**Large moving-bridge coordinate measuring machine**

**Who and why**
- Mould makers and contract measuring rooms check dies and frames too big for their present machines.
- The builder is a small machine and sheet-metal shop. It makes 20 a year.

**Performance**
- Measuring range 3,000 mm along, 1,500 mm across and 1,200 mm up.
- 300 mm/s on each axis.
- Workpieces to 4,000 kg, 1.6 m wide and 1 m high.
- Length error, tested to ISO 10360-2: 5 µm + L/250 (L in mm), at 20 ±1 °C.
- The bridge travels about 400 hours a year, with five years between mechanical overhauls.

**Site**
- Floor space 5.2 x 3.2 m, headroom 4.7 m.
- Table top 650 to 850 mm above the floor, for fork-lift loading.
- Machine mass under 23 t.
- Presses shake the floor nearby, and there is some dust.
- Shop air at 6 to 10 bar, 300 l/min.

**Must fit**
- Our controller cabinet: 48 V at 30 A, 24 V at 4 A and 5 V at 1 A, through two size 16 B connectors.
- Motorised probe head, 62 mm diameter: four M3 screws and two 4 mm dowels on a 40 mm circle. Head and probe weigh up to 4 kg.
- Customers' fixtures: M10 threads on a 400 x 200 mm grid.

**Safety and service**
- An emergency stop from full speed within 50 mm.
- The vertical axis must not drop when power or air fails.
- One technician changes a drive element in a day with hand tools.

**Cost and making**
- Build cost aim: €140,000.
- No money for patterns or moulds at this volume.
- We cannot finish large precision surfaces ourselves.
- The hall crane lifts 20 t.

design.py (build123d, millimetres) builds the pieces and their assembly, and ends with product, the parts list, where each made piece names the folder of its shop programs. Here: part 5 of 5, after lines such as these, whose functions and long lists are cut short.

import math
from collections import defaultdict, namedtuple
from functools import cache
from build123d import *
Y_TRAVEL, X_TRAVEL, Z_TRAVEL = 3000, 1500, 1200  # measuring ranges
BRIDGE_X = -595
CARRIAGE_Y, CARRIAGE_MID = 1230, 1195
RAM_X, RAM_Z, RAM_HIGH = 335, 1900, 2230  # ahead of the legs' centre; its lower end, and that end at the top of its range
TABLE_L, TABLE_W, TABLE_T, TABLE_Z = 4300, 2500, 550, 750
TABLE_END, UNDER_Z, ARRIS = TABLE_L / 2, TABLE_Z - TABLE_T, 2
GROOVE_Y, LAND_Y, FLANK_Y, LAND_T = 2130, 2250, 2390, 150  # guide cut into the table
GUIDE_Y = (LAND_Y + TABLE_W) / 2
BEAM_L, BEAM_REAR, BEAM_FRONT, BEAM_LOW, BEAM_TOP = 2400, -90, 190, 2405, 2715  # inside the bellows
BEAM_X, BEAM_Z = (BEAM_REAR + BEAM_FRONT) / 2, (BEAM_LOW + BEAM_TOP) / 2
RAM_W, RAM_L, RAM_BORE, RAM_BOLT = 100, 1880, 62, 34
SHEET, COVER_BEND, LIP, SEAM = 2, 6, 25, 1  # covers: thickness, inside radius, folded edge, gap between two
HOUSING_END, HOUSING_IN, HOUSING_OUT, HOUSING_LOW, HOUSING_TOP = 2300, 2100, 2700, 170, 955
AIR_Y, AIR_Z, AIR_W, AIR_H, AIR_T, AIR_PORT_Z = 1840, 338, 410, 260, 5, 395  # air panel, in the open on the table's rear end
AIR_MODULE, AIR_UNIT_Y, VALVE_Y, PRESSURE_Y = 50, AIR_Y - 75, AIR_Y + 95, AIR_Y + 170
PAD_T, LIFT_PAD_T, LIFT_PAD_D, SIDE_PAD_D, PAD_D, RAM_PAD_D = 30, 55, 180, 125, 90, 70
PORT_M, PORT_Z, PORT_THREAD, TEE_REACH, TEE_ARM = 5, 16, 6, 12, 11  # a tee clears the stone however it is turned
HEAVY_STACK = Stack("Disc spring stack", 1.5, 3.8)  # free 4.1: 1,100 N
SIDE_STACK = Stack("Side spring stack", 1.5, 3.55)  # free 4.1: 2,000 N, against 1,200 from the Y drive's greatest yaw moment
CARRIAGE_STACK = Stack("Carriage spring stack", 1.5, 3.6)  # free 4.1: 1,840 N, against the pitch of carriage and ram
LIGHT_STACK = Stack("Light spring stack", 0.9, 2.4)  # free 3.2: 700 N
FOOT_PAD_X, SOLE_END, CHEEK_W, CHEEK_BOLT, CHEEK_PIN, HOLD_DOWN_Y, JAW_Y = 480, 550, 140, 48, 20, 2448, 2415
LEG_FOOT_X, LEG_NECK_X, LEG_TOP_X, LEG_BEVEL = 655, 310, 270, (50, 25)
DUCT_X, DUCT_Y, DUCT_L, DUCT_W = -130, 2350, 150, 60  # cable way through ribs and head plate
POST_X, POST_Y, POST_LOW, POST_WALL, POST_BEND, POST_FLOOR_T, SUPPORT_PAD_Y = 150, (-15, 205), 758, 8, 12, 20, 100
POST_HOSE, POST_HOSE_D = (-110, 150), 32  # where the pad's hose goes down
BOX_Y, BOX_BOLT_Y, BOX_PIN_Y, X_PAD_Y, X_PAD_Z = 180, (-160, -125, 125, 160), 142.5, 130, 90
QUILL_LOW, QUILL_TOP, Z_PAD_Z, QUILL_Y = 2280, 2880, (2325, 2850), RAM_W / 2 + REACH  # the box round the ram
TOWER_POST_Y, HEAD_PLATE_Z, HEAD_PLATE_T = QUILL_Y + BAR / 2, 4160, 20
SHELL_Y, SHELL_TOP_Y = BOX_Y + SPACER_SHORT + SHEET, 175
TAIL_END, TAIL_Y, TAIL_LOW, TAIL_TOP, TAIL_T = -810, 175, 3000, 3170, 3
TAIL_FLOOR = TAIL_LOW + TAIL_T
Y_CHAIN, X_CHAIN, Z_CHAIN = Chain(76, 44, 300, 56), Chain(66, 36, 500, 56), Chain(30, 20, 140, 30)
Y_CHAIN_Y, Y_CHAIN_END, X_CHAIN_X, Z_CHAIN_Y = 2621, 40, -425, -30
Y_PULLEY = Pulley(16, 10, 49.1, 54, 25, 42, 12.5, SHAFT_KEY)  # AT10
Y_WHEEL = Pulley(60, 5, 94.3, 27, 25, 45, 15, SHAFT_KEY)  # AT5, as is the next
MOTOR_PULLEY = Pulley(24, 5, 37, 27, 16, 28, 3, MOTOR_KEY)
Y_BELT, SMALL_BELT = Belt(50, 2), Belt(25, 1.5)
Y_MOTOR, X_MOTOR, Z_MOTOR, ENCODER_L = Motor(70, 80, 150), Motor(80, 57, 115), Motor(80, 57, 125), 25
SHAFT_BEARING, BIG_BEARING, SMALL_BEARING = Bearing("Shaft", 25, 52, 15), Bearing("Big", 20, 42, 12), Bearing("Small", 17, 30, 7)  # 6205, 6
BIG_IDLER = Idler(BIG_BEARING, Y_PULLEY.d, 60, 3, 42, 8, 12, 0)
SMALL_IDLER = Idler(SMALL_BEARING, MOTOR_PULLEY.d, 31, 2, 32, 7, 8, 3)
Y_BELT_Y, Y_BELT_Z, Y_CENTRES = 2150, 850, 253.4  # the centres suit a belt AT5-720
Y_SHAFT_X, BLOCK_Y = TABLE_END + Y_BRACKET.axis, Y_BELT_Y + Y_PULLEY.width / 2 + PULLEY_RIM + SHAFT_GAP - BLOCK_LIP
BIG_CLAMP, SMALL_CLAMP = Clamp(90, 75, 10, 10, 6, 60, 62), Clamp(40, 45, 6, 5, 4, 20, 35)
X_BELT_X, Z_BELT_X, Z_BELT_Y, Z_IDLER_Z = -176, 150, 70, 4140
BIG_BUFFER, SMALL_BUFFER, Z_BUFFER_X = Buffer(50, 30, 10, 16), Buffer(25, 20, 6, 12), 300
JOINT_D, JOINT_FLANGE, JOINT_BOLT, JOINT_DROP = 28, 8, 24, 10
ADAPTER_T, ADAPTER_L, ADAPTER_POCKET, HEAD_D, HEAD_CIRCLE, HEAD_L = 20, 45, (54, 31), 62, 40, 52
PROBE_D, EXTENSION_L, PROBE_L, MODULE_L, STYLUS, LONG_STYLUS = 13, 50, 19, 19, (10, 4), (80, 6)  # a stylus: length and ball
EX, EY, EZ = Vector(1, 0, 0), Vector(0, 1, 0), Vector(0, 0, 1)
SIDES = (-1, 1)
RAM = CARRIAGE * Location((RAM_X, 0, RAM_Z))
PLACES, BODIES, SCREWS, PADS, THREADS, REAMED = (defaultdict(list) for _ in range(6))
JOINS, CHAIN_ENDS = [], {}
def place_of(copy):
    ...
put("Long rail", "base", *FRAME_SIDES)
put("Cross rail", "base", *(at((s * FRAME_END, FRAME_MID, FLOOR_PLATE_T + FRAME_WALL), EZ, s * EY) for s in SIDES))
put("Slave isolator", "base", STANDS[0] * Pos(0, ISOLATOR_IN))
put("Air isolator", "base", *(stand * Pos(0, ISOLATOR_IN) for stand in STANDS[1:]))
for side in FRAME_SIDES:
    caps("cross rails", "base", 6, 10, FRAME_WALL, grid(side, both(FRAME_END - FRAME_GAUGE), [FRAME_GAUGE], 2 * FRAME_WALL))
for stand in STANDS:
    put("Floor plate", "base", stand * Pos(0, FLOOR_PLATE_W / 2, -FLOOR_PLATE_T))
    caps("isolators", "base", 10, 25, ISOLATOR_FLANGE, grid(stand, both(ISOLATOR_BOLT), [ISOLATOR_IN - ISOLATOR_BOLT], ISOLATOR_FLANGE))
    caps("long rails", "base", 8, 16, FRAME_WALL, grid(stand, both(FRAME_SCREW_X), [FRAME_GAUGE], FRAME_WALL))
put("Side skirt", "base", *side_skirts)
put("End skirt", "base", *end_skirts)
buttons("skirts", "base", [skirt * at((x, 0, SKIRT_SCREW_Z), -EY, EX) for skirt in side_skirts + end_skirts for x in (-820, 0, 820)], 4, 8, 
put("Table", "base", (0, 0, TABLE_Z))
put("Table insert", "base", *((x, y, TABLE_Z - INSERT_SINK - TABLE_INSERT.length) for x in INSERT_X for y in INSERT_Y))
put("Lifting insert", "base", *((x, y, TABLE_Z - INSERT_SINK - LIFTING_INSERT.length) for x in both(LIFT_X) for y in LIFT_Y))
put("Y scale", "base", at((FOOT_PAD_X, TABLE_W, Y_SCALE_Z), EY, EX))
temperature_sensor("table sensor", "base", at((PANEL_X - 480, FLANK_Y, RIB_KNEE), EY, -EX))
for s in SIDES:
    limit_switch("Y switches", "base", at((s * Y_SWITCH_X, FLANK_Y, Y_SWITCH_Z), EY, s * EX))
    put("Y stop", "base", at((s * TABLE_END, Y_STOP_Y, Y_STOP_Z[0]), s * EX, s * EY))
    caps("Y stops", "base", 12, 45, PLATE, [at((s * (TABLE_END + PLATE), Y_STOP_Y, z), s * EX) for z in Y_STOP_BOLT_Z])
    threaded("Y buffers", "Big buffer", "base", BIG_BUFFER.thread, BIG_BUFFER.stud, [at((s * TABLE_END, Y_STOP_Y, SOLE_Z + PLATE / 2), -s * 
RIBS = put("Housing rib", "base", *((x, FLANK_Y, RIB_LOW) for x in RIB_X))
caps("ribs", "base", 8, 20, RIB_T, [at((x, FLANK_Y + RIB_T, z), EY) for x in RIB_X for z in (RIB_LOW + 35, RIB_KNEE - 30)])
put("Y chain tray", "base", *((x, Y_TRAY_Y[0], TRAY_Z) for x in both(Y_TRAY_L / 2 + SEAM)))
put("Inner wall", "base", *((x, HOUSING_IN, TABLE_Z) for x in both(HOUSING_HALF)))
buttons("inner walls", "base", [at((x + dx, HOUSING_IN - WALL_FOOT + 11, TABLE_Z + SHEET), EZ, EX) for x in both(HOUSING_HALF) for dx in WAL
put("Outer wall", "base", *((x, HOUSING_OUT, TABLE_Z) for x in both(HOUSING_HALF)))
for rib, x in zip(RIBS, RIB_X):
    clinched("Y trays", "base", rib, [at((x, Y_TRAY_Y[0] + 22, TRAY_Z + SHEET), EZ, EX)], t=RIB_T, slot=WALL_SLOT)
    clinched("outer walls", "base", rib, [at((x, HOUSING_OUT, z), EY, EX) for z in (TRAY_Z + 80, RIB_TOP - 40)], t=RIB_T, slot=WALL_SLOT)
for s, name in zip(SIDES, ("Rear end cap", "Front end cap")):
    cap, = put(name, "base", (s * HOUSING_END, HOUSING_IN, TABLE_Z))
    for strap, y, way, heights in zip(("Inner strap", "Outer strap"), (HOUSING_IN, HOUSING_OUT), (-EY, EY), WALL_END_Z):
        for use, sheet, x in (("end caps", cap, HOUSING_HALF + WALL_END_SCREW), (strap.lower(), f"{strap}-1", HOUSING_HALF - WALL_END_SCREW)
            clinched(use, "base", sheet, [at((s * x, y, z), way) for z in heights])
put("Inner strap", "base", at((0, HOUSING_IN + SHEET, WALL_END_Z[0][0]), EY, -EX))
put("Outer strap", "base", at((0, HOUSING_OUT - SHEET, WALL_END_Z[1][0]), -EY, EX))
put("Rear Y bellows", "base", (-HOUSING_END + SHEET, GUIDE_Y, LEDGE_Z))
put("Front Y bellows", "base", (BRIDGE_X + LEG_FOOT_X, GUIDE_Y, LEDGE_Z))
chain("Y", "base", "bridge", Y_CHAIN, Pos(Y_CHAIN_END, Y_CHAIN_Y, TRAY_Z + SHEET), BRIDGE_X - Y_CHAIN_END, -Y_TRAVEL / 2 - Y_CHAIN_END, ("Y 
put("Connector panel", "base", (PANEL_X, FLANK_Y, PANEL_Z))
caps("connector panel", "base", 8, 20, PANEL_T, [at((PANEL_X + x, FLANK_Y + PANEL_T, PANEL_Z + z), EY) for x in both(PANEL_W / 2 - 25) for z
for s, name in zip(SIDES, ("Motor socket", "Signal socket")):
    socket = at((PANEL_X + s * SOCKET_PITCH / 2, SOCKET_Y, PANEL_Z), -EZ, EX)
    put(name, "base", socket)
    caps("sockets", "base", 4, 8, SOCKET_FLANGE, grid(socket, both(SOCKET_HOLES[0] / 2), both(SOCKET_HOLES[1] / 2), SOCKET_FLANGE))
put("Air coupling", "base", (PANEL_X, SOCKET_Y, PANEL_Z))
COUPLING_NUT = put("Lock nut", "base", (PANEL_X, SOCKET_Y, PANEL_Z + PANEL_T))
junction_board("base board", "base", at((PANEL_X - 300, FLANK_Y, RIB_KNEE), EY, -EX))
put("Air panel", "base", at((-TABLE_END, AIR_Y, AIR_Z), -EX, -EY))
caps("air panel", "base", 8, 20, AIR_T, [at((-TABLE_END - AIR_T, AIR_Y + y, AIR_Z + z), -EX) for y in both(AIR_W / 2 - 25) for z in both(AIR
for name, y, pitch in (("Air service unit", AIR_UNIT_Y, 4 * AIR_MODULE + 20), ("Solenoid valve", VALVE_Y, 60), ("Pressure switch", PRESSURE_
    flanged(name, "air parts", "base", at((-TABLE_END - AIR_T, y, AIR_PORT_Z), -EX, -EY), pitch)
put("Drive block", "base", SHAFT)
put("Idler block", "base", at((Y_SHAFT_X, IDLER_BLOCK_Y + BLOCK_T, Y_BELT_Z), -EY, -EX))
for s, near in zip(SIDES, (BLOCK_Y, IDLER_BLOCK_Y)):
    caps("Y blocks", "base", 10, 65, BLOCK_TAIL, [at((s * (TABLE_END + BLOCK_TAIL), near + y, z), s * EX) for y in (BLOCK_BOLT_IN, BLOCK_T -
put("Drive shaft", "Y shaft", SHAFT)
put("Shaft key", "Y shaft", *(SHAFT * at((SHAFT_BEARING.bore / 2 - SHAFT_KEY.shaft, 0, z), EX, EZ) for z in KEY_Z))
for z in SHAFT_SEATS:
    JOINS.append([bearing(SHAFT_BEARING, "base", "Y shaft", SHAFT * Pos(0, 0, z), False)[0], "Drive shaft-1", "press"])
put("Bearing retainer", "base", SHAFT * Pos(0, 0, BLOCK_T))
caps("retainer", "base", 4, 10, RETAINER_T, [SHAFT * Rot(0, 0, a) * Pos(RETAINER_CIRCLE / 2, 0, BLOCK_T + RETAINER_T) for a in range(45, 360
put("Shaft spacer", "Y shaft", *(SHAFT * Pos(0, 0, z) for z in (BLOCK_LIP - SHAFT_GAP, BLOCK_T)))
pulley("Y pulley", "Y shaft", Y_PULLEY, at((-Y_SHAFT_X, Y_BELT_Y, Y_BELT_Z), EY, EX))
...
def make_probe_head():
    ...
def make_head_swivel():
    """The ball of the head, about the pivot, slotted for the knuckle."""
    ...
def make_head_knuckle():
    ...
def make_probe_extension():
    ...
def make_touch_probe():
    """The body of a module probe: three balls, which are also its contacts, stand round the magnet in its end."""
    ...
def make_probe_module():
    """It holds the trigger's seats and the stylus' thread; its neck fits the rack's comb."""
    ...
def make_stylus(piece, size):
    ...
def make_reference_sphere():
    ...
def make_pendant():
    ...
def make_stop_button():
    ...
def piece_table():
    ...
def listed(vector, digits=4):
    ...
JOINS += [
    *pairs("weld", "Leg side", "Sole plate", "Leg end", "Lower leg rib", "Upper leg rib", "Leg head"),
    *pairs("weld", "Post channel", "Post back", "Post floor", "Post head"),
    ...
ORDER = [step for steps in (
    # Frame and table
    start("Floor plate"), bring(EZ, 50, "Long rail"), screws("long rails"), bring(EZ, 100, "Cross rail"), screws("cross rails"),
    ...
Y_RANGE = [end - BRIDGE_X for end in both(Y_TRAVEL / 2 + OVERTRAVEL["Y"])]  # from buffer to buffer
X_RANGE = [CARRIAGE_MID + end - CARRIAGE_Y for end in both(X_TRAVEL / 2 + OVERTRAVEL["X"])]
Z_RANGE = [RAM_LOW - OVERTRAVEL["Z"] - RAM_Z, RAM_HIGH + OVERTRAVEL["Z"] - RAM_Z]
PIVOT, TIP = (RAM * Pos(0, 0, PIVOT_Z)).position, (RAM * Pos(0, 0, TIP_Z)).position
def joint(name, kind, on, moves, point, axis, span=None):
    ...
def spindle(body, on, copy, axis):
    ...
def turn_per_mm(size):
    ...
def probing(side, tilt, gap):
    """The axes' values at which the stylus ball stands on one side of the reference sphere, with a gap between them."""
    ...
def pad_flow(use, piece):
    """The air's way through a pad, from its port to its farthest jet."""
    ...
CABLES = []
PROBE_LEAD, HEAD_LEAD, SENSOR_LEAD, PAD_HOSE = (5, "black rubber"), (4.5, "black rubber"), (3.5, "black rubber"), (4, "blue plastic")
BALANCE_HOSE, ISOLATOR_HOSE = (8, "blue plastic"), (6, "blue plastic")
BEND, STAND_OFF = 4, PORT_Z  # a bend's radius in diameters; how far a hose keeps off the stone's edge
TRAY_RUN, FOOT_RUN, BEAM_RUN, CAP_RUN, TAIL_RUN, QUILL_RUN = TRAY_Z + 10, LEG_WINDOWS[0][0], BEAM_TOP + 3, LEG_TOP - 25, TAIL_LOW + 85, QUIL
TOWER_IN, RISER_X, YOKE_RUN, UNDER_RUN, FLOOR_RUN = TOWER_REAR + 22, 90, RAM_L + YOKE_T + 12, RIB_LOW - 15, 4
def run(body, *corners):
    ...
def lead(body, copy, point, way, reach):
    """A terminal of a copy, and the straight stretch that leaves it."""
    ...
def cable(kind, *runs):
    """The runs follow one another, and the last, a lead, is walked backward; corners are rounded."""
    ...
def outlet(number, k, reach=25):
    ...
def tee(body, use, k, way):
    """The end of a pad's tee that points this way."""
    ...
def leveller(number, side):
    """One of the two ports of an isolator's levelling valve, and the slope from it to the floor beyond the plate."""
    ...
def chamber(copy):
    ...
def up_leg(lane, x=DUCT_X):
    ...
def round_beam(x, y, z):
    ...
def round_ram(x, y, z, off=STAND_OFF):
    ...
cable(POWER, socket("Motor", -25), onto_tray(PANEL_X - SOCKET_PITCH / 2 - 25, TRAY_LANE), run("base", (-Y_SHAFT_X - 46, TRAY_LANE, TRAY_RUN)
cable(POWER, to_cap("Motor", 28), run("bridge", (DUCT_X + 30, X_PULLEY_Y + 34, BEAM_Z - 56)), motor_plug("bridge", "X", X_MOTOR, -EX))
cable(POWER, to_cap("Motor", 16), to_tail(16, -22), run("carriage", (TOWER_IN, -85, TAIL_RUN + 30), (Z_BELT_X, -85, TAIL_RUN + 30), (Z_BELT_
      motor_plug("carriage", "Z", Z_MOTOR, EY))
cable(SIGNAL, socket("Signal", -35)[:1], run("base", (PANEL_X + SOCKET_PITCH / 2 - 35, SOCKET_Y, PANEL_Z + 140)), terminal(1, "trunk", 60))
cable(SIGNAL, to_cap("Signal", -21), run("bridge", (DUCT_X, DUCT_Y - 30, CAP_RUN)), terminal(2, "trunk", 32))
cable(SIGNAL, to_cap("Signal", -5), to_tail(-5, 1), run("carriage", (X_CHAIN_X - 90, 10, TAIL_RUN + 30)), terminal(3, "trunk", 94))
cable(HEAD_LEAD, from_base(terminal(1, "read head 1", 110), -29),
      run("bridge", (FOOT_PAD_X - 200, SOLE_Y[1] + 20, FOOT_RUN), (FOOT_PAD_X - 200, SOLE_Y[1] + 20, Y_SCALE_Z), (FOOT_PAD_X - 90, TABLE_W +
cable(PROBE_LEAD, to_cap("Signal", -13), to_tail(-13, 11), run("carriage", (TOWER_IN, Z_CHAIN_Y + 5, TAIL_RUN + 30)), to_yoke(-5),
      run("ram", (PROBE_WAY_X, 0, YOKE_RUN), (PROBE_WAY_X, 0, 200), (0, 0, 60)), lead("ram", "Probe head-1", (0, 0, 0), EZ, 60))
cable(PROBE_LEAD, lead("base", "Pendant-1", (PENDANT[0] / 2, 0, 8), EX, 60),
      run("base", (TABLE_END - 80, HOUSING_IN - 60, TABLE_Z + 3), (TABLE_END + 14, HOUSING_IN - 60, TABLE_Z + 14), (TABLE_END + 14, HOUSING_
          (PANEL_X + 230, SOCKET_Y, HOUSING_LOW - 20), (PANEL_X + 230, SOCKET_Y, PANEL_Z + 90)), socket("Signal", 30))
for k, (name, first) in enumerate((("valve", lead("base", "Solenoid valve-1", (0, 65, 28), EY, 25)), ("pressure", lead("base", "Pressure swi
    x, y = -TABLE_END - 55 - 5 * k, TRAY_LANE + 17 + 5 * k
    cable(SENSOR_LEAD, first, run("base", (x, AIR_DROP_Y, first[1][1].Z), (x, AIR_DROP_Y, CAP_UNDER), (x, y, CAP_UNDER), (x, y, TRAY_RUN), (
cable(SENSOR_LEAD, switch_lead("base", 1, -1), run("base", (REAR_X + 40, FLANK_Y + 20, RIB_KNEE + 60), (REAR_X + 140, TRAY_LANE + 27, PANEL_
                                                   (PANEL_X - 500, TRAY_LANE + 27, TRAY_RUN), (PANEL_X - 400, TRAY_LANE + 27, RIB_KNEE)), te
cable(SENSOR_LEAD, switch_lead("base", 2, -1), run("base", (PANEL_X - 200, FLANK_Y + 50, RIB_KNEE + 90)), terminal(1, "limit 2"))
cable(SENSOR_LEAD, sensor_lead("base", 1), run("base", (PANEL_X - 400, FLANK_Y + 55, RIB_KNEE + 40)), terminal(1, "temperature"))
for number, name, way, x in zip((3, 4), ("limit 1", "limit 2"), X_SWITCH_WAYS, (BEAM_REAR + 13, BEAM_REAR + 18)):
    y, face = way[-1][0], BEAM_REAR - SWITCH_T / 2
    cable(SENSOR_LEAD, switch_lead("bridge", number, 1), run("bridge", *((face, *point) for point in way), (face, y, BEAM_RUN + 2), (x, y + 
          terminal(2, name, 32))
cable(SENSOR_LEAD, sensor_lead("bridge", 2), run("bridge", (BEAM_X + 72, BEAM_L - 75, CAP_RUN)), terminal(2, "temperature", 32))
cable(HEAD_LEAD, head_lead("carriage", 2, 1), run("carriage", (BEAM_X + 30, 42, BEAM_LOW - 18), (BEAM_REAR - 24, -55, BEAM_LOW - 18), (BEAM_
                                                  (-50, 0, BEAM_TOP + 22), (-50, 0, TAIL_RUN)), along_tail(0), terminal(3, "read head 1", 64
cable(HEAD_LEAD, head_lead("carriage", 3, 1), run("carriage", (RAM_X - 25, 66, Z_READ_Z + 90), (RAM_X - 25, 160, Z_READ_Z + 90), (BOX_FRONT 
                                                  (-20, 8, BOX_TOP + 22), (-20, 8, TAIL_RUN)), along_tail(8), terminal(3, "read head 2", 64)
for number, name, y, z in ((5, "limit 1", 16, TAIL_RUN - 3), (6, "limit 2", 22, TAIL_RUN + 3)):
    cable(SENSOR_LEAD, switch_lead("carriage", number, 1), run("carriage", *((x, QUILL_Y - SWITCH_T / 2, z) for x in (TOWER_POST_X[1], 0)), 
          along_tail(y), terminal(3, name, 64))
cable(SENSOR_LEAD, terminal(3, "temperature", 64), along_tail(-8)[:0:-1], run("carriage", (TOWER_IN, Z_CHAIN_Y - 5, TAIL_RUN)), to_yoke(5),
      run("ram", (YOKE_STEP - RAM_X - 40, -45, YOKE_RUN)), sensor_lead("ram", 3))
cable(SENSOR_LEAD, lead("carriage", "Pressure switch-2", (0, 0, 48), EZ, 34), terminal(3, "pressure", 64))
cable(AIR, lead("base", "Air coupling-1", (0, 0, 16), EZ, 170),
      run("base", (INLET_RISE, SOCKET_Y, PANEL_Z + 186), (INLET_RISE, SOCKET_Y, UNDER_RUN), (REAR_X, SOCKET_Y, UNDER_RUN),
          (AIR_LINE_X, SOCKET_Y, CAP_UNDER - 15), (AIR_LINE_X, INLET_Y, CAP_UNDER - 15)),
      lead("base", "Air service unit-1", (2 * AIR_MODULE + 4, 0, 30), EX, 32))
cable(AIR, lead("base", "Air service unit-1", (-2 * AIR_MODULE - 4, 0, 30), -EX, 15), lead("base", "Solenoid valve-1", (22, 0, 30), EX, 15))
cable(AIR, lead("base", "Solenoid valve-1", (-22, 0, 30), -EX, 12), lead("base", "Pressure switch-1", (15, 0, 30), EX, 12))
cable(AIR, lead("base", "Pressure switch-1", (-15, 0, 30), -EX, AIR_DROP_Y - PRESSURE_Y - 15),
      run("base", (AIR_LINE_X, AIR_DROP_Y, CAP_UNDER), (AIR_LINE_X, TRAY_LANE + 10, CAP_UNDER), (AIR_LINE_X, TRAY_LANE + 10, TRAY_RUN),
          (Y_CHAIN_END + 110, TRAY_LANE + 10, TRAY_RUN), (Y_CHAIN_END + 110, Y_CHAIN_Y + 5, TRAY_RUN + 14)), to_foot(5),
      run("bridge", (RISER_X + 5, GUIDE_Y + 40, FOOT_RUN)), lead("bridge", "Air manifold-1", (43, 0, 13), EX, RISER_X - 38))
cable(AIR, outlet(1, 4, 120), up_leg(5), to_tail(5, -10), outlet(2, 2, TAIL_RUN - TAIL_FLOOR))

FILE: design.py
# The levelling valves branch off before the regulator, and are fed from one to the next along the floor; a hose joins the two rear chambers
cable(ISOLATOR_HOSE, lead("base", "Air service unit-1", (-AIR_MODULE / 2, 0, 64), EZ, 30), run("base", (-TABLE_END - AIR_T - 94, AIR_UNIT_Y + AIR_MODULE / 2, FLOOR_RUN)), leveller(3, 1))
cable(ISOLATOR_HOSE, leveller(3, -1), leveller(2, 1))
cable(ISOLATOR_HOSE, leveller(2, -1), leveller(1, 1))
cable(ISOLATOR_HOSE, chamber("Air isolator-3"), chamber("Slave isolator-1"))

# The pads of the foot lie in two rings; the support pad has a hose of its own along the beam
for s, k, outlets in zip(SIDES, (0, 1), ((1, 2), (6, 5))):
    x, drop = s * (FOOT_PAD_X - SIDE_PAD_D / 2 - TEE_REACH), s * (FOOT_PAD_X - 190)
    cable(PAD_HOSE, outlet(1, outlets[0]), run("bridge", (s * 70, LAND_Y + 52, FOOT_RUN + 10), (drop, LAND_Y + 52, FOOT_RUN + 10), (drop, LAND_Y + 52, TABLE_Z + 25),
                                               (drop + s * 88, LAND_Y + 70, TABLE_Z + PORT_Z)), tee("bridge", "lift pads", k, -EY))
    cable(PAD_HOSE, tee("bridge", "lift pads", k, EY), run("bridge", (drop + s * 88, TABLE_W + STAND_OFF, TABLE_Z + STAND_OFF)), tee("bridge", "outer pads", k, EZ))
    cable(PAD_HOSE, tee("bridge", "outer pads", k, -EZ), run("bridge", (x, TABLE_W + STAND_OFF, TABLE_Z - LAND_T - STAND_OFF)), tee("bridge", "hold-down pads", k, EY))
    cable(PAD_HOSE, outlet(1, outlets[1], 35), run("bridge", (s * 60, LAND_Y + 60, FOOT_RUN + 20), (drop - s * 12, LAND_Y + 60, FOOT_RUN + 20), (drop - s * 12, LAND_Y + 60, TABLE_Z + 35),
                                                   (x, LAND_Y - STAND_OFF, TABLE_Z + 25)), tee("bridge", "inner pads", k, EZ))
cable(PAD_HOSE, tee("bridge", "hold-down pads", 0, -EY), tee("bridge", "hold-down pads", 1, -EY))
cable(PAD_HOSE, tee("bridge", "inner pads", 0, -EZ), tee("bridge", "inner pads", 1, -EZ))
cable(PAD_HOSE, outlet(1, 3, 120), up_leg(-35, POST_HOSE[0])[:1],
      run("bridge", (POST_HOSE[0], DUCT_Y - 52, BEAM_TOP + 20), (BEAM_REAR + 8, LAND_Y + 15, BEAM_RUN), (BEAM_REAR + 8, POST_HOSE[1] + 70, BEAM_RUN), (*POST_HOSE, BEAM_RUN),
          (*POST_HOSE, TABLE_Z + PORT_Z)), tee("bridge", "support pad", 0, EY))

# Two rings go round the beam, and two round the ram
TEE_Y = X_PAD_Y - PAD_D / 2 - TEE_REACH
for s, k, number, (upper, lower) in zip(SIDES, (0, 1), (5, 6), ((1, 0), (2, 2))):
    cable(PAD_HOSE, outlet(2, number, 15), run("carriage", (TOWER_IN, s * TEE_Y, TAIL_LOW + 48), (-45, s * TEE_Y, TAIL_LOW + 48), (-45, s * TEE_Y, BEAM_TOP + STAND_OFF)),
          tee("carriage", "top pads", k, -EX))
    cable(PAD_HOSE, tee("carriage", "top pads", k, EX), round_beam(1, s * TEE_Y, 1), tee("carriage", "front pads", upper, EZ))
    cable(PAD_HOSE, tee("carriage", "front pads", lower, -EZ), round_beam(1, s * TEE_Y, -1), tee("carriage", "bottom pads", k, EX))
    cable(PAD_HOSE, tee("carriage", "bottom pads", k, -EX), round_beam(-1, s * TEE_Y, -1), tee("carriage", "rear pads", lower, -EZ))
for use in ("front pads", "rear pads"):
    cable(PAD_HOSE, tee("carriage", use, 1, -EZ), tee("carriage", use, 0, EZ))
cable(PAD_HOSE, tee("carriage", "rear pads", 2, EZ), round_beam(-1, TEE_Y, 1), round_beam(-1, -TEE_Y, 1), tee("carriage", "rear pads", 1, EZ))
TEE_Z = (Z_PAD_Z[0] + RAM_PAD_D / 2 + TEE_REACH, Z_PAD_Z[1] - RAM_PAD_D / 2 - TEE_REACH)
for k, z in enumerate(TEE_Z):
    off = STAND_OFF + 8 * (1 - k)
    cable(PAD_HOSE, outlet(2, 3 + k, 30), run("carriage", (TOWER_IN, -RAM_W / 2 - off, TAIL_LOW + 63), (0, -RAM_W / 2 - off, TAIL_LOW + 63), (0, -RAM_W / 2 - off, QUILL_RUN)),
          round_ram(-1, -1, QUILL_RUN, off), round_ram(-1, -1, z, off), tee("carriage", "ram near pads", k, -EX))
    cable(PAD_HOSE, tee("carriage", "ram near pads", k, EX), round_ram(1, -1, z), tee("carriage", "ram front pads", k, -EY))
    cable(PAD_HOSE, tee("carriage", "ram front pads", k, EY), round_ram(1, 1, z), tee("carriage", "ram far pads", k, EX))
    cable(PAD_HOSE, tee("carriage", "ram far pads", k, -EX), round_ram(-1, 1, z), tee("carriage", "ram rear pads", k, EY))
cable(PAD_HOSE, tee("carriage", "ram rear pads", 0, -EY), tee("carriage", "ram rear pads", 1, -EY))

# Counterbalance: regulator, pressure switch, check valve with its pilot hose, and up the tower to the hollow piston rod
cable(BALANCE_HOSE, outlet(2, 1, 35), run("carriage", (X_CHAIN_X - 20, -15, TAIL_FLOOR + 65)), lead("carriage", "Balance regulator-1", (25, 0, 30), EX, 30))
cable(BALANCE_HOSE, lead("carriage", "Balance regulator-1", (-25, 0, 30), -EX, 32), lead("carriage", "Pressure switch-2", (-15, 0, 30), -EX, 42))
cable(BALANCE_HOSE, lead("carriage", "Pressure switch-2", (15, 0, 30), EX, 40),
      run("carriage", (X_CHAIN_X, 33, TAIL_RUN + 12), (TOWER_IN, 33, TAIL_RUN + 12)), lead("carriage", "Check valve-1", (-22, 0, 20), -EX, 60))
cable(PAD_HOSE, lead("carriage", "Air manifold-2", (43, 0, 13), EX, 20), run("carriage", (-280, 83, TAIL_RUN + 25), (TOWER_IN, 60, TAIL_RUN + 25)),
      lead("carriage", "Check valve-1", (-10, 0, 36), EZ, 25))
cable(BALANCE_HOSE, lead("carriage", "Check valve-1", (22, 0, 20), EX, 60),
      run("carriage", (TOWER_IN, 33, HEAD_PLATE_Z - 35), (0, 33, HEAD_PLATE_Z - 8), (Z_BELT_X, 30, HEAD_PLATE_Z - 8),
          (RAM_X - 115, 20, HEAD_TOP + 15)), lead("carriage", "Rod ball joint-1", (-6, 0, JOINT_FLANGE + 7), -EX, 25))

if __name__ == "__main__":
    assembly = Compound(children=[
        *[place * make_floor_plate() for place in PLACES["Floor plate"]],  # Floor plate
        *[place * make_long_rail() for place in PLACES["Long rail"]],  # Long rail
        *[place * make_cross_rail() for place in PLACES["Cross rail"]],  # Cross rail
        *[place * make_air_isolator() for place in PLACES["Air isolator"]],  # Air isolator
        place_of("Slave isolator-1") * make_slave_isolator(),  # Slave isolator-1
        *[place * make_side_skirt() for place in PLACES["Side skirt"]],  # Side skirt
        *[place * make_end_skirt() for place in PLACES["End skirt"]],  # End skirt
        place_of("Table-1") * make_table(),  # Table-1
        *[place * make_table_insert() for place in PLACES["Table insert"]],  # Table insert
        *[place * make_lifting_insert() for place in PLACES["Lifting insert"]],  # Lifting insert
        place_of("Y scale-1") * make_scale("Y", Y_TRAVEL),  # Y scale-1
        *[place * make_temperature_sensor() for place in PLACES["Temperature sensor"]],  # Temperature sensor
        *[place * make_limit_switch() for place in PLACES["Limit switch"]],  # Limit switch
        *[place * make_y_stop() for place in PLACES["Y stop"]],  # Y stop
        *[place * make_buffer("Big buffer", BIG_BUFFER) for place in PLACES["Big buffer"]],  # Big buffer
        *[place * make_housing_rib() for place in PLACES["Housing rib"]],  # Housing rib
        *[place * make_y_chain_tray() for place in PLACES["Y chain tray"]],  # Y chain tray
        *[place * make_inner_wall() for place in PLACES["Inner wall"]],  # Inner wall
        *[place * make_outer_wall() for place in PLACES["Outer wall"]],  # Outer wall
        *[place * make_clinch_nut(4) for place in PLACES["Clinch nut"]],  # Clinch nut
        place_of("Rear end cap-1") * make_rear_end_cap(),  # Rear end cap-1
        place_of("Front end cap-1") * make_front_end_cap(),  # Front end cap-1
        place_of("Inner strap-1") * make_inner_strap(),  # Inner strap-1
        place_of("Outer strap-1") * make_outer_strap(),  # Outer strap-1
        place_of("Rear Y bellows-1") * make_y_bellows(HOUSING_END - SHEET + BRIDGE_X - LEG_FOOT_X),  # Rear Y bellows-1
        place_of("Front Y bellows-1") * make_y_bellows(HOUSING_END - SHEET - BRIDGE_X - LEG_FOOT_X),  # Front Y bellows-1
        place_of("Y chain-1") * make_chain(Y_CHAIN, *CHAIN_ENDS["Y"]),  # Y chain-1
        place_of("Connector panel-1") * make_connector_panel(),  # Connector panel-1
        place_of("Motor socket-1") * make_socket(),  # Motor socket-1
        place_of("Signal socket-1") * make_socket(),  # Signal socket-1
        place_of("Air coupling-1") * make_air_coupling(),  # Air coupling-1
        *[place * make_lock_nut() for place in PLACES["Lock nut"]],  # Lock nut
        *[place * make_junction_board() for place in PLACES["Junction board"]],  # Junction board
        place_of("Air panel-1") * make_air_panel(),  # Air panel-1
        place_of("Air service unit-1") * make_air_service_unit(),  # Air service unit-1
        place_of("Solenoid valve-1") * make_solenoid_valve(),  # Solenoid valve-1
        *[place * make_pressure_switch() for place in PLACES["Pressure switch"]],  # Pressure switch
        place_of("Drive block-1") * make_drive_block(),  # Drive block-1
        place_of("Idler block-1") * make_idler_block(),  # Idler block-1
        place_of("Drive shaft-1") * make_drive_shaft(),  # Drive shaft-1
        *[place * make_shaft_key() for place in PLACES["Shaft key"]],  # Shaft key
        *[place * make_ring(SHAFT_BEARING, False) for place in PLACES["Shaft bearing inner ring"]],  # Shaft bearing inner ring
        *[place * make_ring(SHAFT_BEARING, True) for place in PLACES["Shaft bearing outer ring"]],  # Shaft bearing outer ring
        place_of("Bearing retainer-1") * make_bearing_retainer(),  # Bearing retainer-1
        *[place * make_shaft_spacer() for place in PLACES["Shaft spacer"]],  # Shaft spacer
        place_of("Y pulley-1") * make_pulley("Y pulley", Y_PULLEY),  # Y pulley-1
        place_of("Y wheel-1") * make_pulley("Y wheel", Y_WHEEL),  # Y wheel-1
        place_of("Y motor-1") * make_motor("Y", Y_MOTOR),  # Y motor-1
        place_of("Y motor shaft-1") * make_motor_shaft("Y"),  # Y motor shaft-1
        place_of("Y motor bracket-1") * make_y_motor_bracket(),  # Y motor bracket-1
        *[place * make_pulley("Motor pulley", MOTOR_PULLEY) for place in PLACES["Motor pulley"]],  # Motor pulley
        *[place * make_end_washer() for place in PLACES["End washer"]],  # End washer
        place_of("Reduction belt-1") * make_belt(SMALL_BELT, Y_WHEEL, MOTOR_PULLEY, Y_CENTRES),  # Reduction belt-1
        place_of("Idler axle-1") * make_idler_axle(),  # Idler axle-1
        place_of("Big idler-1") * make_big_idler(),  # Big idler-1
        place_of("Big bearing spacer-1") * make_big_bearing_spacer(),  # Big bearing spacer-1
        *[place * make_ring(BIG_BEARING, False) for place in PLACES["Big bearing inner ring"]],  # Big bearing inner ring
        *[place * make_ring(BIG_BEARING, True) for place in PLACES["Big bearing outer ring"]],  # Big bearing outer ring
        place_of("Axle washer-1") * make_axle_washer(),  # Axle washer-1
        place_of("Y belt-1") * make_belt(Y_BELT, Y_PULLEY, BIG_IDLER, 2 * Y_SHAFT_X),  # Y belt-1
        *[place * make_rack_foot() for place in PLACES["Rack foot"]],  # Rack foot
        *[place * make_rack_post() for place in PLACES["Rack post"]],  # Rack post
        place_of("Rack rail-1") * make_rack_rail(),  # Rack rail-1
        place_of("Port comb-1") * make_port_comb(),  # Port comb-1
        *[place * make_probe_module() for place in PLACES["Probe module"]],  # Probe module
        *[place * make_stylus("Long stylus", LONG_STYLUS) for place in PLACES["Long stylus"]],  # Long stylus
        place_of("Sphere post-1") * make_sphere_post(),  # Sphere post-1
        place_of("Reference sphere-1") * make_reference_sphere(),  # Reference sphere-1
        place_of("Pendant-1") * make_pendant(),  # Pendant-1
        place_of("Stop button-1") * make_stop_button(),  # Stop button-1
        place_of("Sole plate-1") * make_sole_plate(),  # Sole plate-1
        *[place * make_leg_side() for place in PLACES["Leg side"]],  # Leg side
        *[place * make_leg_end() for place in PLACES["Leg end"]],  # Leg end
        place_of("Lower leg rib-1") * make_lower_leg_rib(),  # Lower leg rib-1
        place_of("Upper leg rib-1") * make_upper_leg_rib(),  # Upper leg rib-1
        place_of("Leg head-1") * make_leg_head(),  # Leg head-1
        *[place * make_inner_cheek() for place in PLACES["Inner cheek"]],  # Inner cheek
        *[place * make_outer_cheek() for place in PLACES["Outer cheek"]],  # Outer cheek
        *[place * make_hold_down_jaw() for place in PLACES["Hold-down jaw"]],  # Hold-down jaw
        *[place * make_lift_pad() for place in PLACES["Lift pad"]],  # Lift pad
        *[place * make_lift_pad_face() for place in PLACES["Lift pad face"]],  # Lift pad face
        *[place * make_air_jet() for place in PLACES["Air jet"]],  # Air jet
        *[place * make_air_tee() for place in PLACES["Air tee"]],  # Air tee
        *[place * make_ball_seat() for place in PLACES["Ball seat"]],  # Ball seat
        *[place * make_ball_screw() for place in PLACES["Ball screw"]],  # Ball screw
        *[place * make_ball_keeper() for place in PLACES["Ball keeper"]],  # Ball keeper
        *[place * make_side_pad() for place in PLACES["Side pad"]],  # Side pad
        *[place * make_side_pad_face() for place in PLACES["Side pad face"]],  # Side pad face
        *[place * make_spring_stack(SIDE_STACK) for place in PLACES["Side spring stack"]],  # Side spring stack
        *[place * make_guide_pad() for place in PLACES["Guide pad"]],  # Guide pad
        *[place * make_guide_pad_face() for place in PLACES["Guide pad face"]],  # Guide pad face
        *[place * make_spring_stack(HEAVY_STACK) for place in PLACES["Disc spring stack"]],  # Disc spring stack
        *[place * make_read_head() for place in PLACES["Read head"]],  # Read head
        *[place * make_head_riser() for place in PLACES["Head riser"]],  # Head riser
        *[place * make_air_manifold() for place in PLACES["Air manifold"]],  # Air manifold
        place_of("Y clamp block-1") * make_y_clamp_block(),  # Y clamp block-1
        place_of("Big clamp plate-1") * make_clamp_plate(BIG_CLAMP),  # Big clamp plate-1
        place_of("Chain driver-1") * make_chain_driver(),  # Chain driver-1
        place_of("Post channel-1") * make_post_channel(),  # Post channel-1
        place_of("Post back-1") * make_post_back(),  # Post back-1
        place_of("Post floor-1") * make_post_floor(),  # Post floor-1
        place_of("Post head-1") * make_post_head(),  # Post head-1
        place_of("Air elbow-1") * make_air_elbow(),  # Air elbow-1
        place_of("Beam-1") * make_beam(),  # Beam-1
        *[place * make_beam_washer() for place in PLACES["Beam washer"]],  # Beam washer
        *[place * make_glide_tape() for place in PLACES["Glide tape"]],  # Glide tape
        *[place * make_glide_rail() for place in PLACES["Glide rail"]],  # Glide rail
        place_of("X scale-1") * make_scale("X", X_TRAVEL),  # X scale-1
        *[place * make_x_stop() for place in PLACES["X stop"]],  # X stop
        *[place * make_buffer("Small buffer", SMALL_BUFFER) for place in PLACES["Small buffer"]],  # Small buffer
        place_of("X motor-1") * make_motor("X", X_MOTOR),  # X motor-1
        place_of("X motor shaft-1") * make_motor_shaft("X"),  # X motor shaft-1
        place_of("Motor plate-1") * make_motor_plate(),  # Motor plate-1
        *[place * make_motor_block() for place in PLACES["Motor block"]],  # Motor block
        *[place * make_small_eccentric() for place in PLACES["Small eccentric"]],  # Small eccentric
        *[place * make_small_idler() for place in PLACES["Small idler"]],  # Small idler
        *[place * make_small_bearing_spacer() for place in PLACES["Small bearing spacer"]],  # Small bearing spacer
        *[place * make_ring(SMALL_BEARING, False) for place in PLACES["Small bearing inner ring"]],  # Small bearing inner ring
        *[place * make_ring(SMALL_BEARING, True) for place in PLACES["Small bearing outer ring"]],  # Small bearing outer ring
        place_of("X belt-1") * make_belt(SMALL_BELT, SMALL_IDLER, MOTOR_PULLEY, X_PULLEY_Y - X_IDLER_Y),  # X belt-1
        *[place * make_tray_arm() for place in PLACES["Tray arm"]],  # Tray arm
        place_of("X chain tray-1") * make_x_chain_tray(),  # X chain tray-1
        place_of("X chain-1") * make_chain(X_CHAIN, *CHAIN_ENDS["X"]),  # X chain-1
        *[place * make_leg_panel() for place in PLACES["Leg panel"]],  # Leg panel
        *[place * make_leg_edge_cover() for place in PLACES["Leg edge cover"]],  # Leg edge cover
        *[place * make_leg_head_cover() for place in PLACES["Leg head cover"]],  # Leg head cover
        place_of("Cap hood-1") * make_cap_hood(),  # Cap hood-1
        place_of("Cable lid-1") * make_cable_lid(),  # Cable lid-1
        place_of("Edge protector-1") * make_edge_protector(),  # Edge protector-1
        place_of("Cap inner plate-1") * make_cap_inner_plate(),  # Cap inner plate-1
        place_of("Cap outer plate-1") * make_cap_outer_plate(),  # Cap outer plate-1
        place_of("Support panel-1") * make_support_panel(),  # Support panel-1
        place_of("Rear wing-1") * make_rear_wing(),  # Rear wing-1
        place_of("Front wing-1") * make_front_wing(),  # Front wing-1
        place_of("Near X bellows-1") * make_x_bellows(CARRIAGE_Y - SHELL_Y - POST_Y[0]),  # Near X bellows-1
        place_of("Far X bellows-1") * make_x_bellows(LAND_Y - SHEET - CARRIAGE_Y - SHELL_Y),  # Far X bellows-1
        place_of("Top plate-1") * make_top_plate(),  # Top plate-1
        place_of("Bottom plate-1") * make_bottom_plate(),  # Bottom plate-1

        place_of("Rear plate-1") * make_rear_plate(),  # Rear plate-1
        place_of("Front plate-1") * make_front_plate(),  # Front plate-1
        *[place * make_quill_side() for place in PLACES["Quill side"]],  # Quill side
        place_of("Quill front-1") * make_quill_front(),  # Quill front-1
        *[place * make_spring_stack(CARRIAGE_STACK) for place in PLACES["Carriage spring stack"]],  # Carriage spring stack
        *[place * make_spring_stack(LIGHT_STACK) for place in PLACES["Light spring stack"]],  # Light spring stack
        *[place * make_twin_pad() for place in PLACES["Twin pad"]],  # Twin pad
        *[place * make_twin_pad_face() for place in PLACES["Twin pad face"]],  # Twin pad face
        *[place * make_ram_pad() for place in PLACES["Ram pad"]],  # Ram pad
        *[place * make_ram_pad_face() for place in PLACES["Ram pad face"]],  # Ram pad face
        place_of("X clamp block-1") * make_x_clamp_block(),  # X clamp block-1
        *[place * make_clamp_plate(SMALL_CLAMP) for place in PLACES["Small clamp plate"]],  # Small clamp plate
        *[place * make_rear_post() for place in PLACES["Rear post"]],  # Rear post
        *[place * make_front_post() for place in PLACES["Front post"]],  # Front post
        place_of("Chain mast-1") * make_chain_mast(),  # Chain mast-1
        place_of("Head plate-1") * make_head_plate(),  # Head plate-1
        place_of("Idler lug-1") * make_idler_lug(),  # Idler lug-1
        place_of("Z motor-1") * make_motor("Z", Z_MOTOR),  # Z motor-1
        place_of("Z motor shaft-1") * make_motor_shaft("Z"),  # Z motor shaft-1
        place_of("Z belt-1") * make_belt(SMALL_BELT, MOTOR_PULLEY, SMALL_IDLER, Z_IDLER_Z - Z_PULLEY_Z),  # Z belt-1
        place_of("Rod ball joint-1") * make_rod_ball_joint(),  # Rod ball joint-1
        place_of("Piston rod-1") * make_piston_rod(),  # Piston rod-1
        place_of("Check valve-1") * make_check_valve(),  # Check valve-1
        place_of("Z chain-1") * make_chain(Z_CHAIN, *CHAIN_ENDS["Z"]),  # Z chain-1
        *[place * make_tail_bar() for place in PLACES["Tail bar"]],  # Tail bar
        place_of("Tail floor-1") * make_tail_floor(),  # Tail floor-1
        place_of("Tail hood-1") * make_tail_hood(),  # Tail hood-1
        *[place * make_clinch_nut(3) for place in PLACES["Small clinch nut"]],  # Small clinch nut
        place_of("Balance regulator-1") * make_balance_regulator(),  # Balance regulator-1
        place_of("Near tower cover-1") * make_near_tower_cover(),  # Near tower cover-1
        place_of("Near shell-1") * make_near_shell(),  # Near shell-1
        place_of("Near collar-1") * make_near_collar(),  # Near collar-1
        place_of("Shell plug-1") * make_shell_plug(),  # Shell plug-1
        place_of("Far tower cover-1") * make_far_tower_cover(),  # Far tower cover-1
        place_of("Far shell-1") * make_far_shell(),  # Far shell-1
        place_of("Far collar-1") * make_far_collar(),  # Far collar-1
        place_of("Front panel-1") * make_front_panel(),  # Front panel-1
        place_of("Carriage back-1") * make_carriage_back(),  # Carriage back-1
        place_of("Carriage pan-1") * make_carriage_pan(),  # Carriage pan-1
        place_of("Ram-1") * make_ram(),  # Ram-1
        place_of("Z scale-1") * make_scale("Z", Z_TRAVEL),  # Z scale-1
        place_of("Ram yoke-1") * make_ram_yoke(),  # Ram yoke-1
        place_of("Balance cylinder-1") * make_balance_cylinder(),  # Balance cylinder-1
        place_of("Z clamp block-1") * make_z_clamp_block(),  # Z clamp block-1
        place_of("Head adapter-1") * make_head_adapter(),  # Head adapter-1
        place_of("Probe head-1") * make_probe_head(),  # Probe head-1
        place_of("Head swivel-1") * make_head_swivel(),  # Head swivel-1
        place_of("Head knuckle-1") * make_head_knuckle(),  # Head knuckle-1
        place_of("Probe extension-1") * make_probe_extension(),  # Probe extension-1
        place_of("Touch probe-1") * make_touch_probe(),  # Touch probe-1
        place_of("Stylus-1") * make_stylus("Stylus", STYLUS),  # Stylus-1
        *[place * make_button_screw(3, 6) for place in PLACES["Button screw M3x6"]],  # Button screw M3x6
        *[place * make_button_screw(4, 8) for place in PLACES["Button screw M4x8"]],  # Button screw M4x8
        *[place * make_button_screw(5, 10) for place in PLACES["Button screw M5x10"]],  # Button screw M5x10
        *[place * make_cap_screw(3, 6) for place in PLACES["Cap screw M3x6"]],  # Cap screw M3x6
        *[place * make_cap_screw(3, 16) for place in PLACES["Cap screw M3x16"]],  # Cap screw M3x16
        *[place * make_cap_screw(3, 20) for place in PLACES["Cap screw M3x20"]],  # Cap screw M3x20
        *[place * make_cap_screw(4, 8) for place in PLACES["Cap screw M4x8"]],  # Cap screw M4x8
        *[place * make_cap_screw(4, 10) for place in PLACES["Cap screw M4x10"]],  # Cap screw M4x10
        *[place * make_cap_screw(4, 16) for place in PLACES["Cap screw M4x16"]],  # Cap screw M4x16
        *[place * make_cap_screw(4, 50) for place in PLACES["Cap screw M4x50"]],  # Cap screw M4x50
        *[place * make_cap_screw(5, 16) for place in PLACES["Cap screw M5x16"]],  # Cap screw M5x16
        *[place * make_cap_screw(5, 20) for place in PLACES["Cap screw M5x20"]],  # Cap screw M5x20
        *[place * make_cap_screw(5, 60) for place in PLACES["Cap screw M5x60"]],  # Cap screw M5x60
        *[place * make_cap_screw(6, 10) for place in PLACES["Cap screw M6x10"]],  # Cap screw M6x10
        *[place * make_cap_screw(6, 20) for place in PLACES["Cap screw M6x20"]],  # Cap screw M6x20
        *[place * make_cap_screw(6, 25) for place in PLACES["Cap screw M6x25"]],  # Cap screw M6x25
        *[place * make_cap_screw(8, 16) for place in PLACES["Cap screw M8x16"]],  # Cap screw M8x16
        *[place * make_cap_screw(8, 20) for place in PLACES["Cap screw M8x20"]],  # Cap screw M8x20
        *[place * make_cap_screw(8, 25) for place in PLACES["Cap screw M8x25"]],  # Cap screw M8x25
        *[place * make_cap_screw(8, 40) for place in PLACES["Cap screw M8x40"]],  # Cap screw M8x40
        *[place * make_cap_screw(8, 45) for place in PLACES["Cap screw M8x45"]],  # Cap screw M8x45
        *[place * make_cap_screw(8, 55) for place in PLACES["Cap screw M8x55"]],  # Cap screw M8x55
        *[place * make_cap_screw(8, 60) for place in PLACES["Cap screw M8x60"]],  # Cap screw M8x60
        *[place * make_cap_screw(8, 80) for place in PLACES["Cap screw M8x80"]],  # Cap screw M8x80
        *[place * make_cap_screw(10, 25) for place in PLACES["Cap screw M10x25"]],  # Cap screw M10x25
        *[place * make_cap_screw(10, 35) for place in PLACES["Cap screw M10x35"]],  # Cap screw M10x35
        *[place * make_cap_screw(10, 45) for place in PLACES["Cap screw M10x45"]],  # Cap screw M10x45
        *[place * make_cap_screw(10, 65) for place in PLACES["Cap screw M10x65"]],  # Cap screw M10x65
        place_of("Cap screw M12x20-1") * make_cap_screw(12, 20),  # Cap screw M12x20-1
        place_of("Cap screw M12x30-1") * make_cap_screw(12, 30),  # Cap screw M12x30-1
        *[place * make_cap_screw(12, 45) for place in PLACES["Cap screw M12x45"]],  # Cap screw M12x45
        *[place * make_cap_screw(16, 300) for place in PLACES["Cap screw M16x300"]],  # Cap screw M16x300
        *[place * make_set_screw(4, 6) for place in PLACES["Set screw M4x6"]],  # Set screw M4x6
        *[place * make_dowel(4, 20) for place in PLACES["Dowel 4x20"]],  # Dowel 4x20
        *[place * make_dowel(8, 40) for place in PLACES["Dowel 8x40"]],  # Dowel 8x40
        *[place * make_dowel(12, 40) for place in PLACES["Dowel 12x40"]],  # Dowel 12x40
        *[place * make_spacer(3, 10) for place in PLACES["Spacer M3x10"]],  # Spacer M3x10
        *[place * make_spacer(5, 25) for place in PLACES["Spacer M5x25"]],  # Spacer M5x25
        *[place * make_spacer(5, 100) for place in PLACES["Spacer M5x100"]],  # Spacer M5x100
        *[place * make_stud(10, 30) for place in PLACES["Stud M10x30"]],  # Stud M10x30
        *[place * make_washer(8) for place in PLACES["Washer M8"]],  # Washer M8
        place_of("Washer M12-1") * make_washer(12),  # Washer M12-1
    ])
    product = {
        "name": "moving-bridge coordinate measuring machine 1500 x 3000 x 1200",
        "yearly": 20,
        "pieces": piece_table(),
        "bodies": dict(BODIES),
        "joins": JOINS,
        "joints": [
            joint("Y", "slide", "base", "bridge", (BRIDGE_X, GUIDE_Y, TABLE_Z), EX, Y_RANGE),
            joint("X", "slide", "bridge", "carriage", (BRIDGE_X + BEAM_X, CARRIAGE_Y, BEAM_Z), EY, X_RANGE),
            joint("Z", "slide", "carriage", "ram", (BRIDGE_X + RAM_X, CARRIAGE_Y, BEAM_Z), EZ, Z_RANGE),
            joint("B", "hinge", "ram", "head swivel", PIVOT, EZ, [-180, 180]),
            joint("A", "hinge", "head swivel", "head knuckle", PIVOT, -EY, [0, 105]),
            spindle("Y shaft", "base", "Y pulley-1", EY),
            spindle("Y pinion", "base", "Motor pulley-1", EY),
            spindle("Y idler", "base", "Big idler-1", EY),
            spindle("X pulley", "bridge", "Motor pulley-2", EX),
            spindle("X idler", "bridge", "Small idler-1", EX),
            spindle("Z pulley", "carriage", "Motor pulley-3", EY),
            spindle("Z idler", "carriage", "Small idler-2", EY),
        ],
        "stops": [
            *({"joint": "Y", "at": end, "between": ["Sole plate-1", f"Big buffer-{k}"]} for k, end in zip((1, 2), Y_RANGE)),
            *({"joint": "X", "at": end, "between": ["Rear plate-1", f"Small buffer-{k}"]} for k, end in zip((1, 2), X_RANGE)),
            *({"joint": "Z", "at": end, "between": ["Ram yoke-1", f"Small buffer-{k}"]} for k, end in zip((3, 4), Z_RANGE)),
        ],
        "couples": [
            {"follows": "Y shaft", "drive": "Y", "ratio": -turn_per_mm(Y_PULLEY), "between": ["Y pulley-1", "Big clamp plate-1"], "belt": "Y belt-1"},
            {"follows": "Y pinion", "drive": "Y shaft", "between": ["Motor pulley-1", "Y wheel-1"], "belt": "Reduction belt-1"},
            {"follows": "Y idler", "drive": "Y shaft", "between": ["Big idler-1", "Y pulley-1"], "belt": "Y belt-1"},
            {"follows": "X pulley", "drive": "X", "ratio": -turn_per_mm(MOTOR_PULLEY), "between": ["Motor pulley-2", "Small clamp plate-1"], "belt": "X belt-1"},
            {"follows": "X idler", "drive": "X pulley", "between": ["Small idler-1", "Motor pulley-2"], "belt": "X belt-1"},
            {"follows": "Z pulley", "drive": "Z", "ratio": -turn_per_mm(MOTOR_PULLEY), "between": ["Motor pulley-3", "Small clamp plate-2"], "belt": "Z belt-1"},
            {"follows": "Z idler", "drive": "Z pulley", "between": ["Small idler-2", "Motor pulley-3"], "belt": "Z belt-1"},
        ],
        "slings": [
            *([f"{piece}-1", "base", "bridge"] for piece in ("Rear Y bellows", "Front Y bellows", "Y chain")),
            *([f"{piece}-1", "bridge", "carriage"] for piece in ("Near X bellows", "Far X bellows", "X chain")),
            ["Z chain-1", "carriage", "ram"],
        ],
        # The peaks are the drivers' current limits; none is above its belt's tension, so no run goes slack.
        "drives": [
            {"joint": "Y", "by": ["Y motor-1", "Y motor shaft-1"], "rated": 1000, "peak": 1500, "speed": 300},
            {"joint": "X", "by": ["X motor-1", "X motor shaft-1"], "rated": 400, "peak": 600, "speed": 300},
            {"joint": "Z", "by": ["Z motor-1", "Z motor shaft-1"], "rated": 270, "peak": 540, "speed": 300, "brake": True},
            {"joint": "B", "by": ["Probe head-1", "Head swivel-1"], "rated": 0.45, "peak": 0.6, "speed": 90, "brake": True},
            {"joint": "A", "by": ["Head swivel-1", "Head knuckle-1"], "rated": 0.45, "peak": 0.6, "speed": 90, "brake": True},
        ],
        "tools": [{"on": "Head adapter-1", "at": listed((RAM * Pos(0, 0, -ADAPTER_L)).position), "payload_kg": 4}],
        "carries": [{"on": ["Table-1"], "newtons": 40000}],

        # Supplies, from the controller's cabinet through the two sockets:
        #   48 V 30 A: one H-bridge for each of the Y (15 A peak, two contacts a pole), X (5 A) and Z (5 A) motors, by their orange cables, which also carry the encoders
        #   24 V 4 A: the Z brake by its motor's cable; the probe head by its own; the pendant; and by the three trunks and junction boards
        #       the solenoid valve, six limit sensors and two pressure switches
        #   5 V 1 A: the motor encoders. Each board makes 5 V 0.5 A of its own: the base's for the Y read head, the tail's for those of X and Z
        #   The three Pt100 sensors reach their inputs through the boards; the pressure switches enable the drives.
        #   The pendant's stop button, a limit sensor or a loss of pressure makes a stop of category 1: the bridges brake all axes at peak current, for 0.3 s at most.
        #       Then the safety relay cuts the 48 V and sets the Z brake, and its contactor falls back onto a braking resistor across each armature (Y 1.8 ohm, X 4.7 ohm),
        #       which also stops the slides if the mains fail. The stop leaves the air on. The button and the joystick are drawn at rest
        #   The fuses are in the cabinet; the sockets' earth contacts bond the panel, and the cables' screens the motors and boards.
        # Air: 6 to 10 bar and about 150 l/min at the coupling; line pressure at the isolators, 5 bar at the pads, 4.1 bar in the counterbalance.
        #   If the mains fail, the valve shuts without venting, and the air in the hoses floats the slides until they stand.
        #   As the pressure at the carriage's manifold falls, the check valve loses its pilot and shuts the counterbalance's air in.
        "cables": CABLES,
        "tolerances": {"together": [
            *([plate, other] for plate in ("Rear plate", "Front plate") for other in ("Top plate", "Bottom plate")), ["Front plate", "Quill side"], ["Quill front", "Quill side"],
            ["Sole plate", "Inner cheek"], ["Sole plate", "Outer cheek"], ["Hold-down jaw", "Outer cheek"],
        ]},
        "order": ORDER,
        "show": [
            {"move": probing(EZ, 0, 100), "seconds": 1},
            *({"move": probing(EZ, 0, gap), "seconds": 0.3} for gap in (0.2, 100)),
            {"move": probing(-EX, 90, 100), "seconds": 0.6},
            *({"move": probing(-EX, 90, gap), "seconds": 0.3} for gap in (0.2, 100)),
            {"move": {"Z": -300}, "seconds": 0.5},
            {"move": {"Y": 1500, "X": 600, "B": 90}, "seconds": 1.5},
            {"move": {"Y": 0, "X": -500, "Z": 0, "A": 0, "B": 0}, "seconds": 1.2},
            {"move": {"X": 0}, "seconds": 0.5},
        ],
        "spec": {
            "grams": 20e6,
            "volts": 48,
            "watts": 1000,
            "flows": [pad_flow("lift pads", "Lift pad"), pad_flow("top pads", "Side pad"), pad_flow("bottom pads", "Guide pad"), pad_flow("ram rear pads", "Twin pad")],
        },
    }
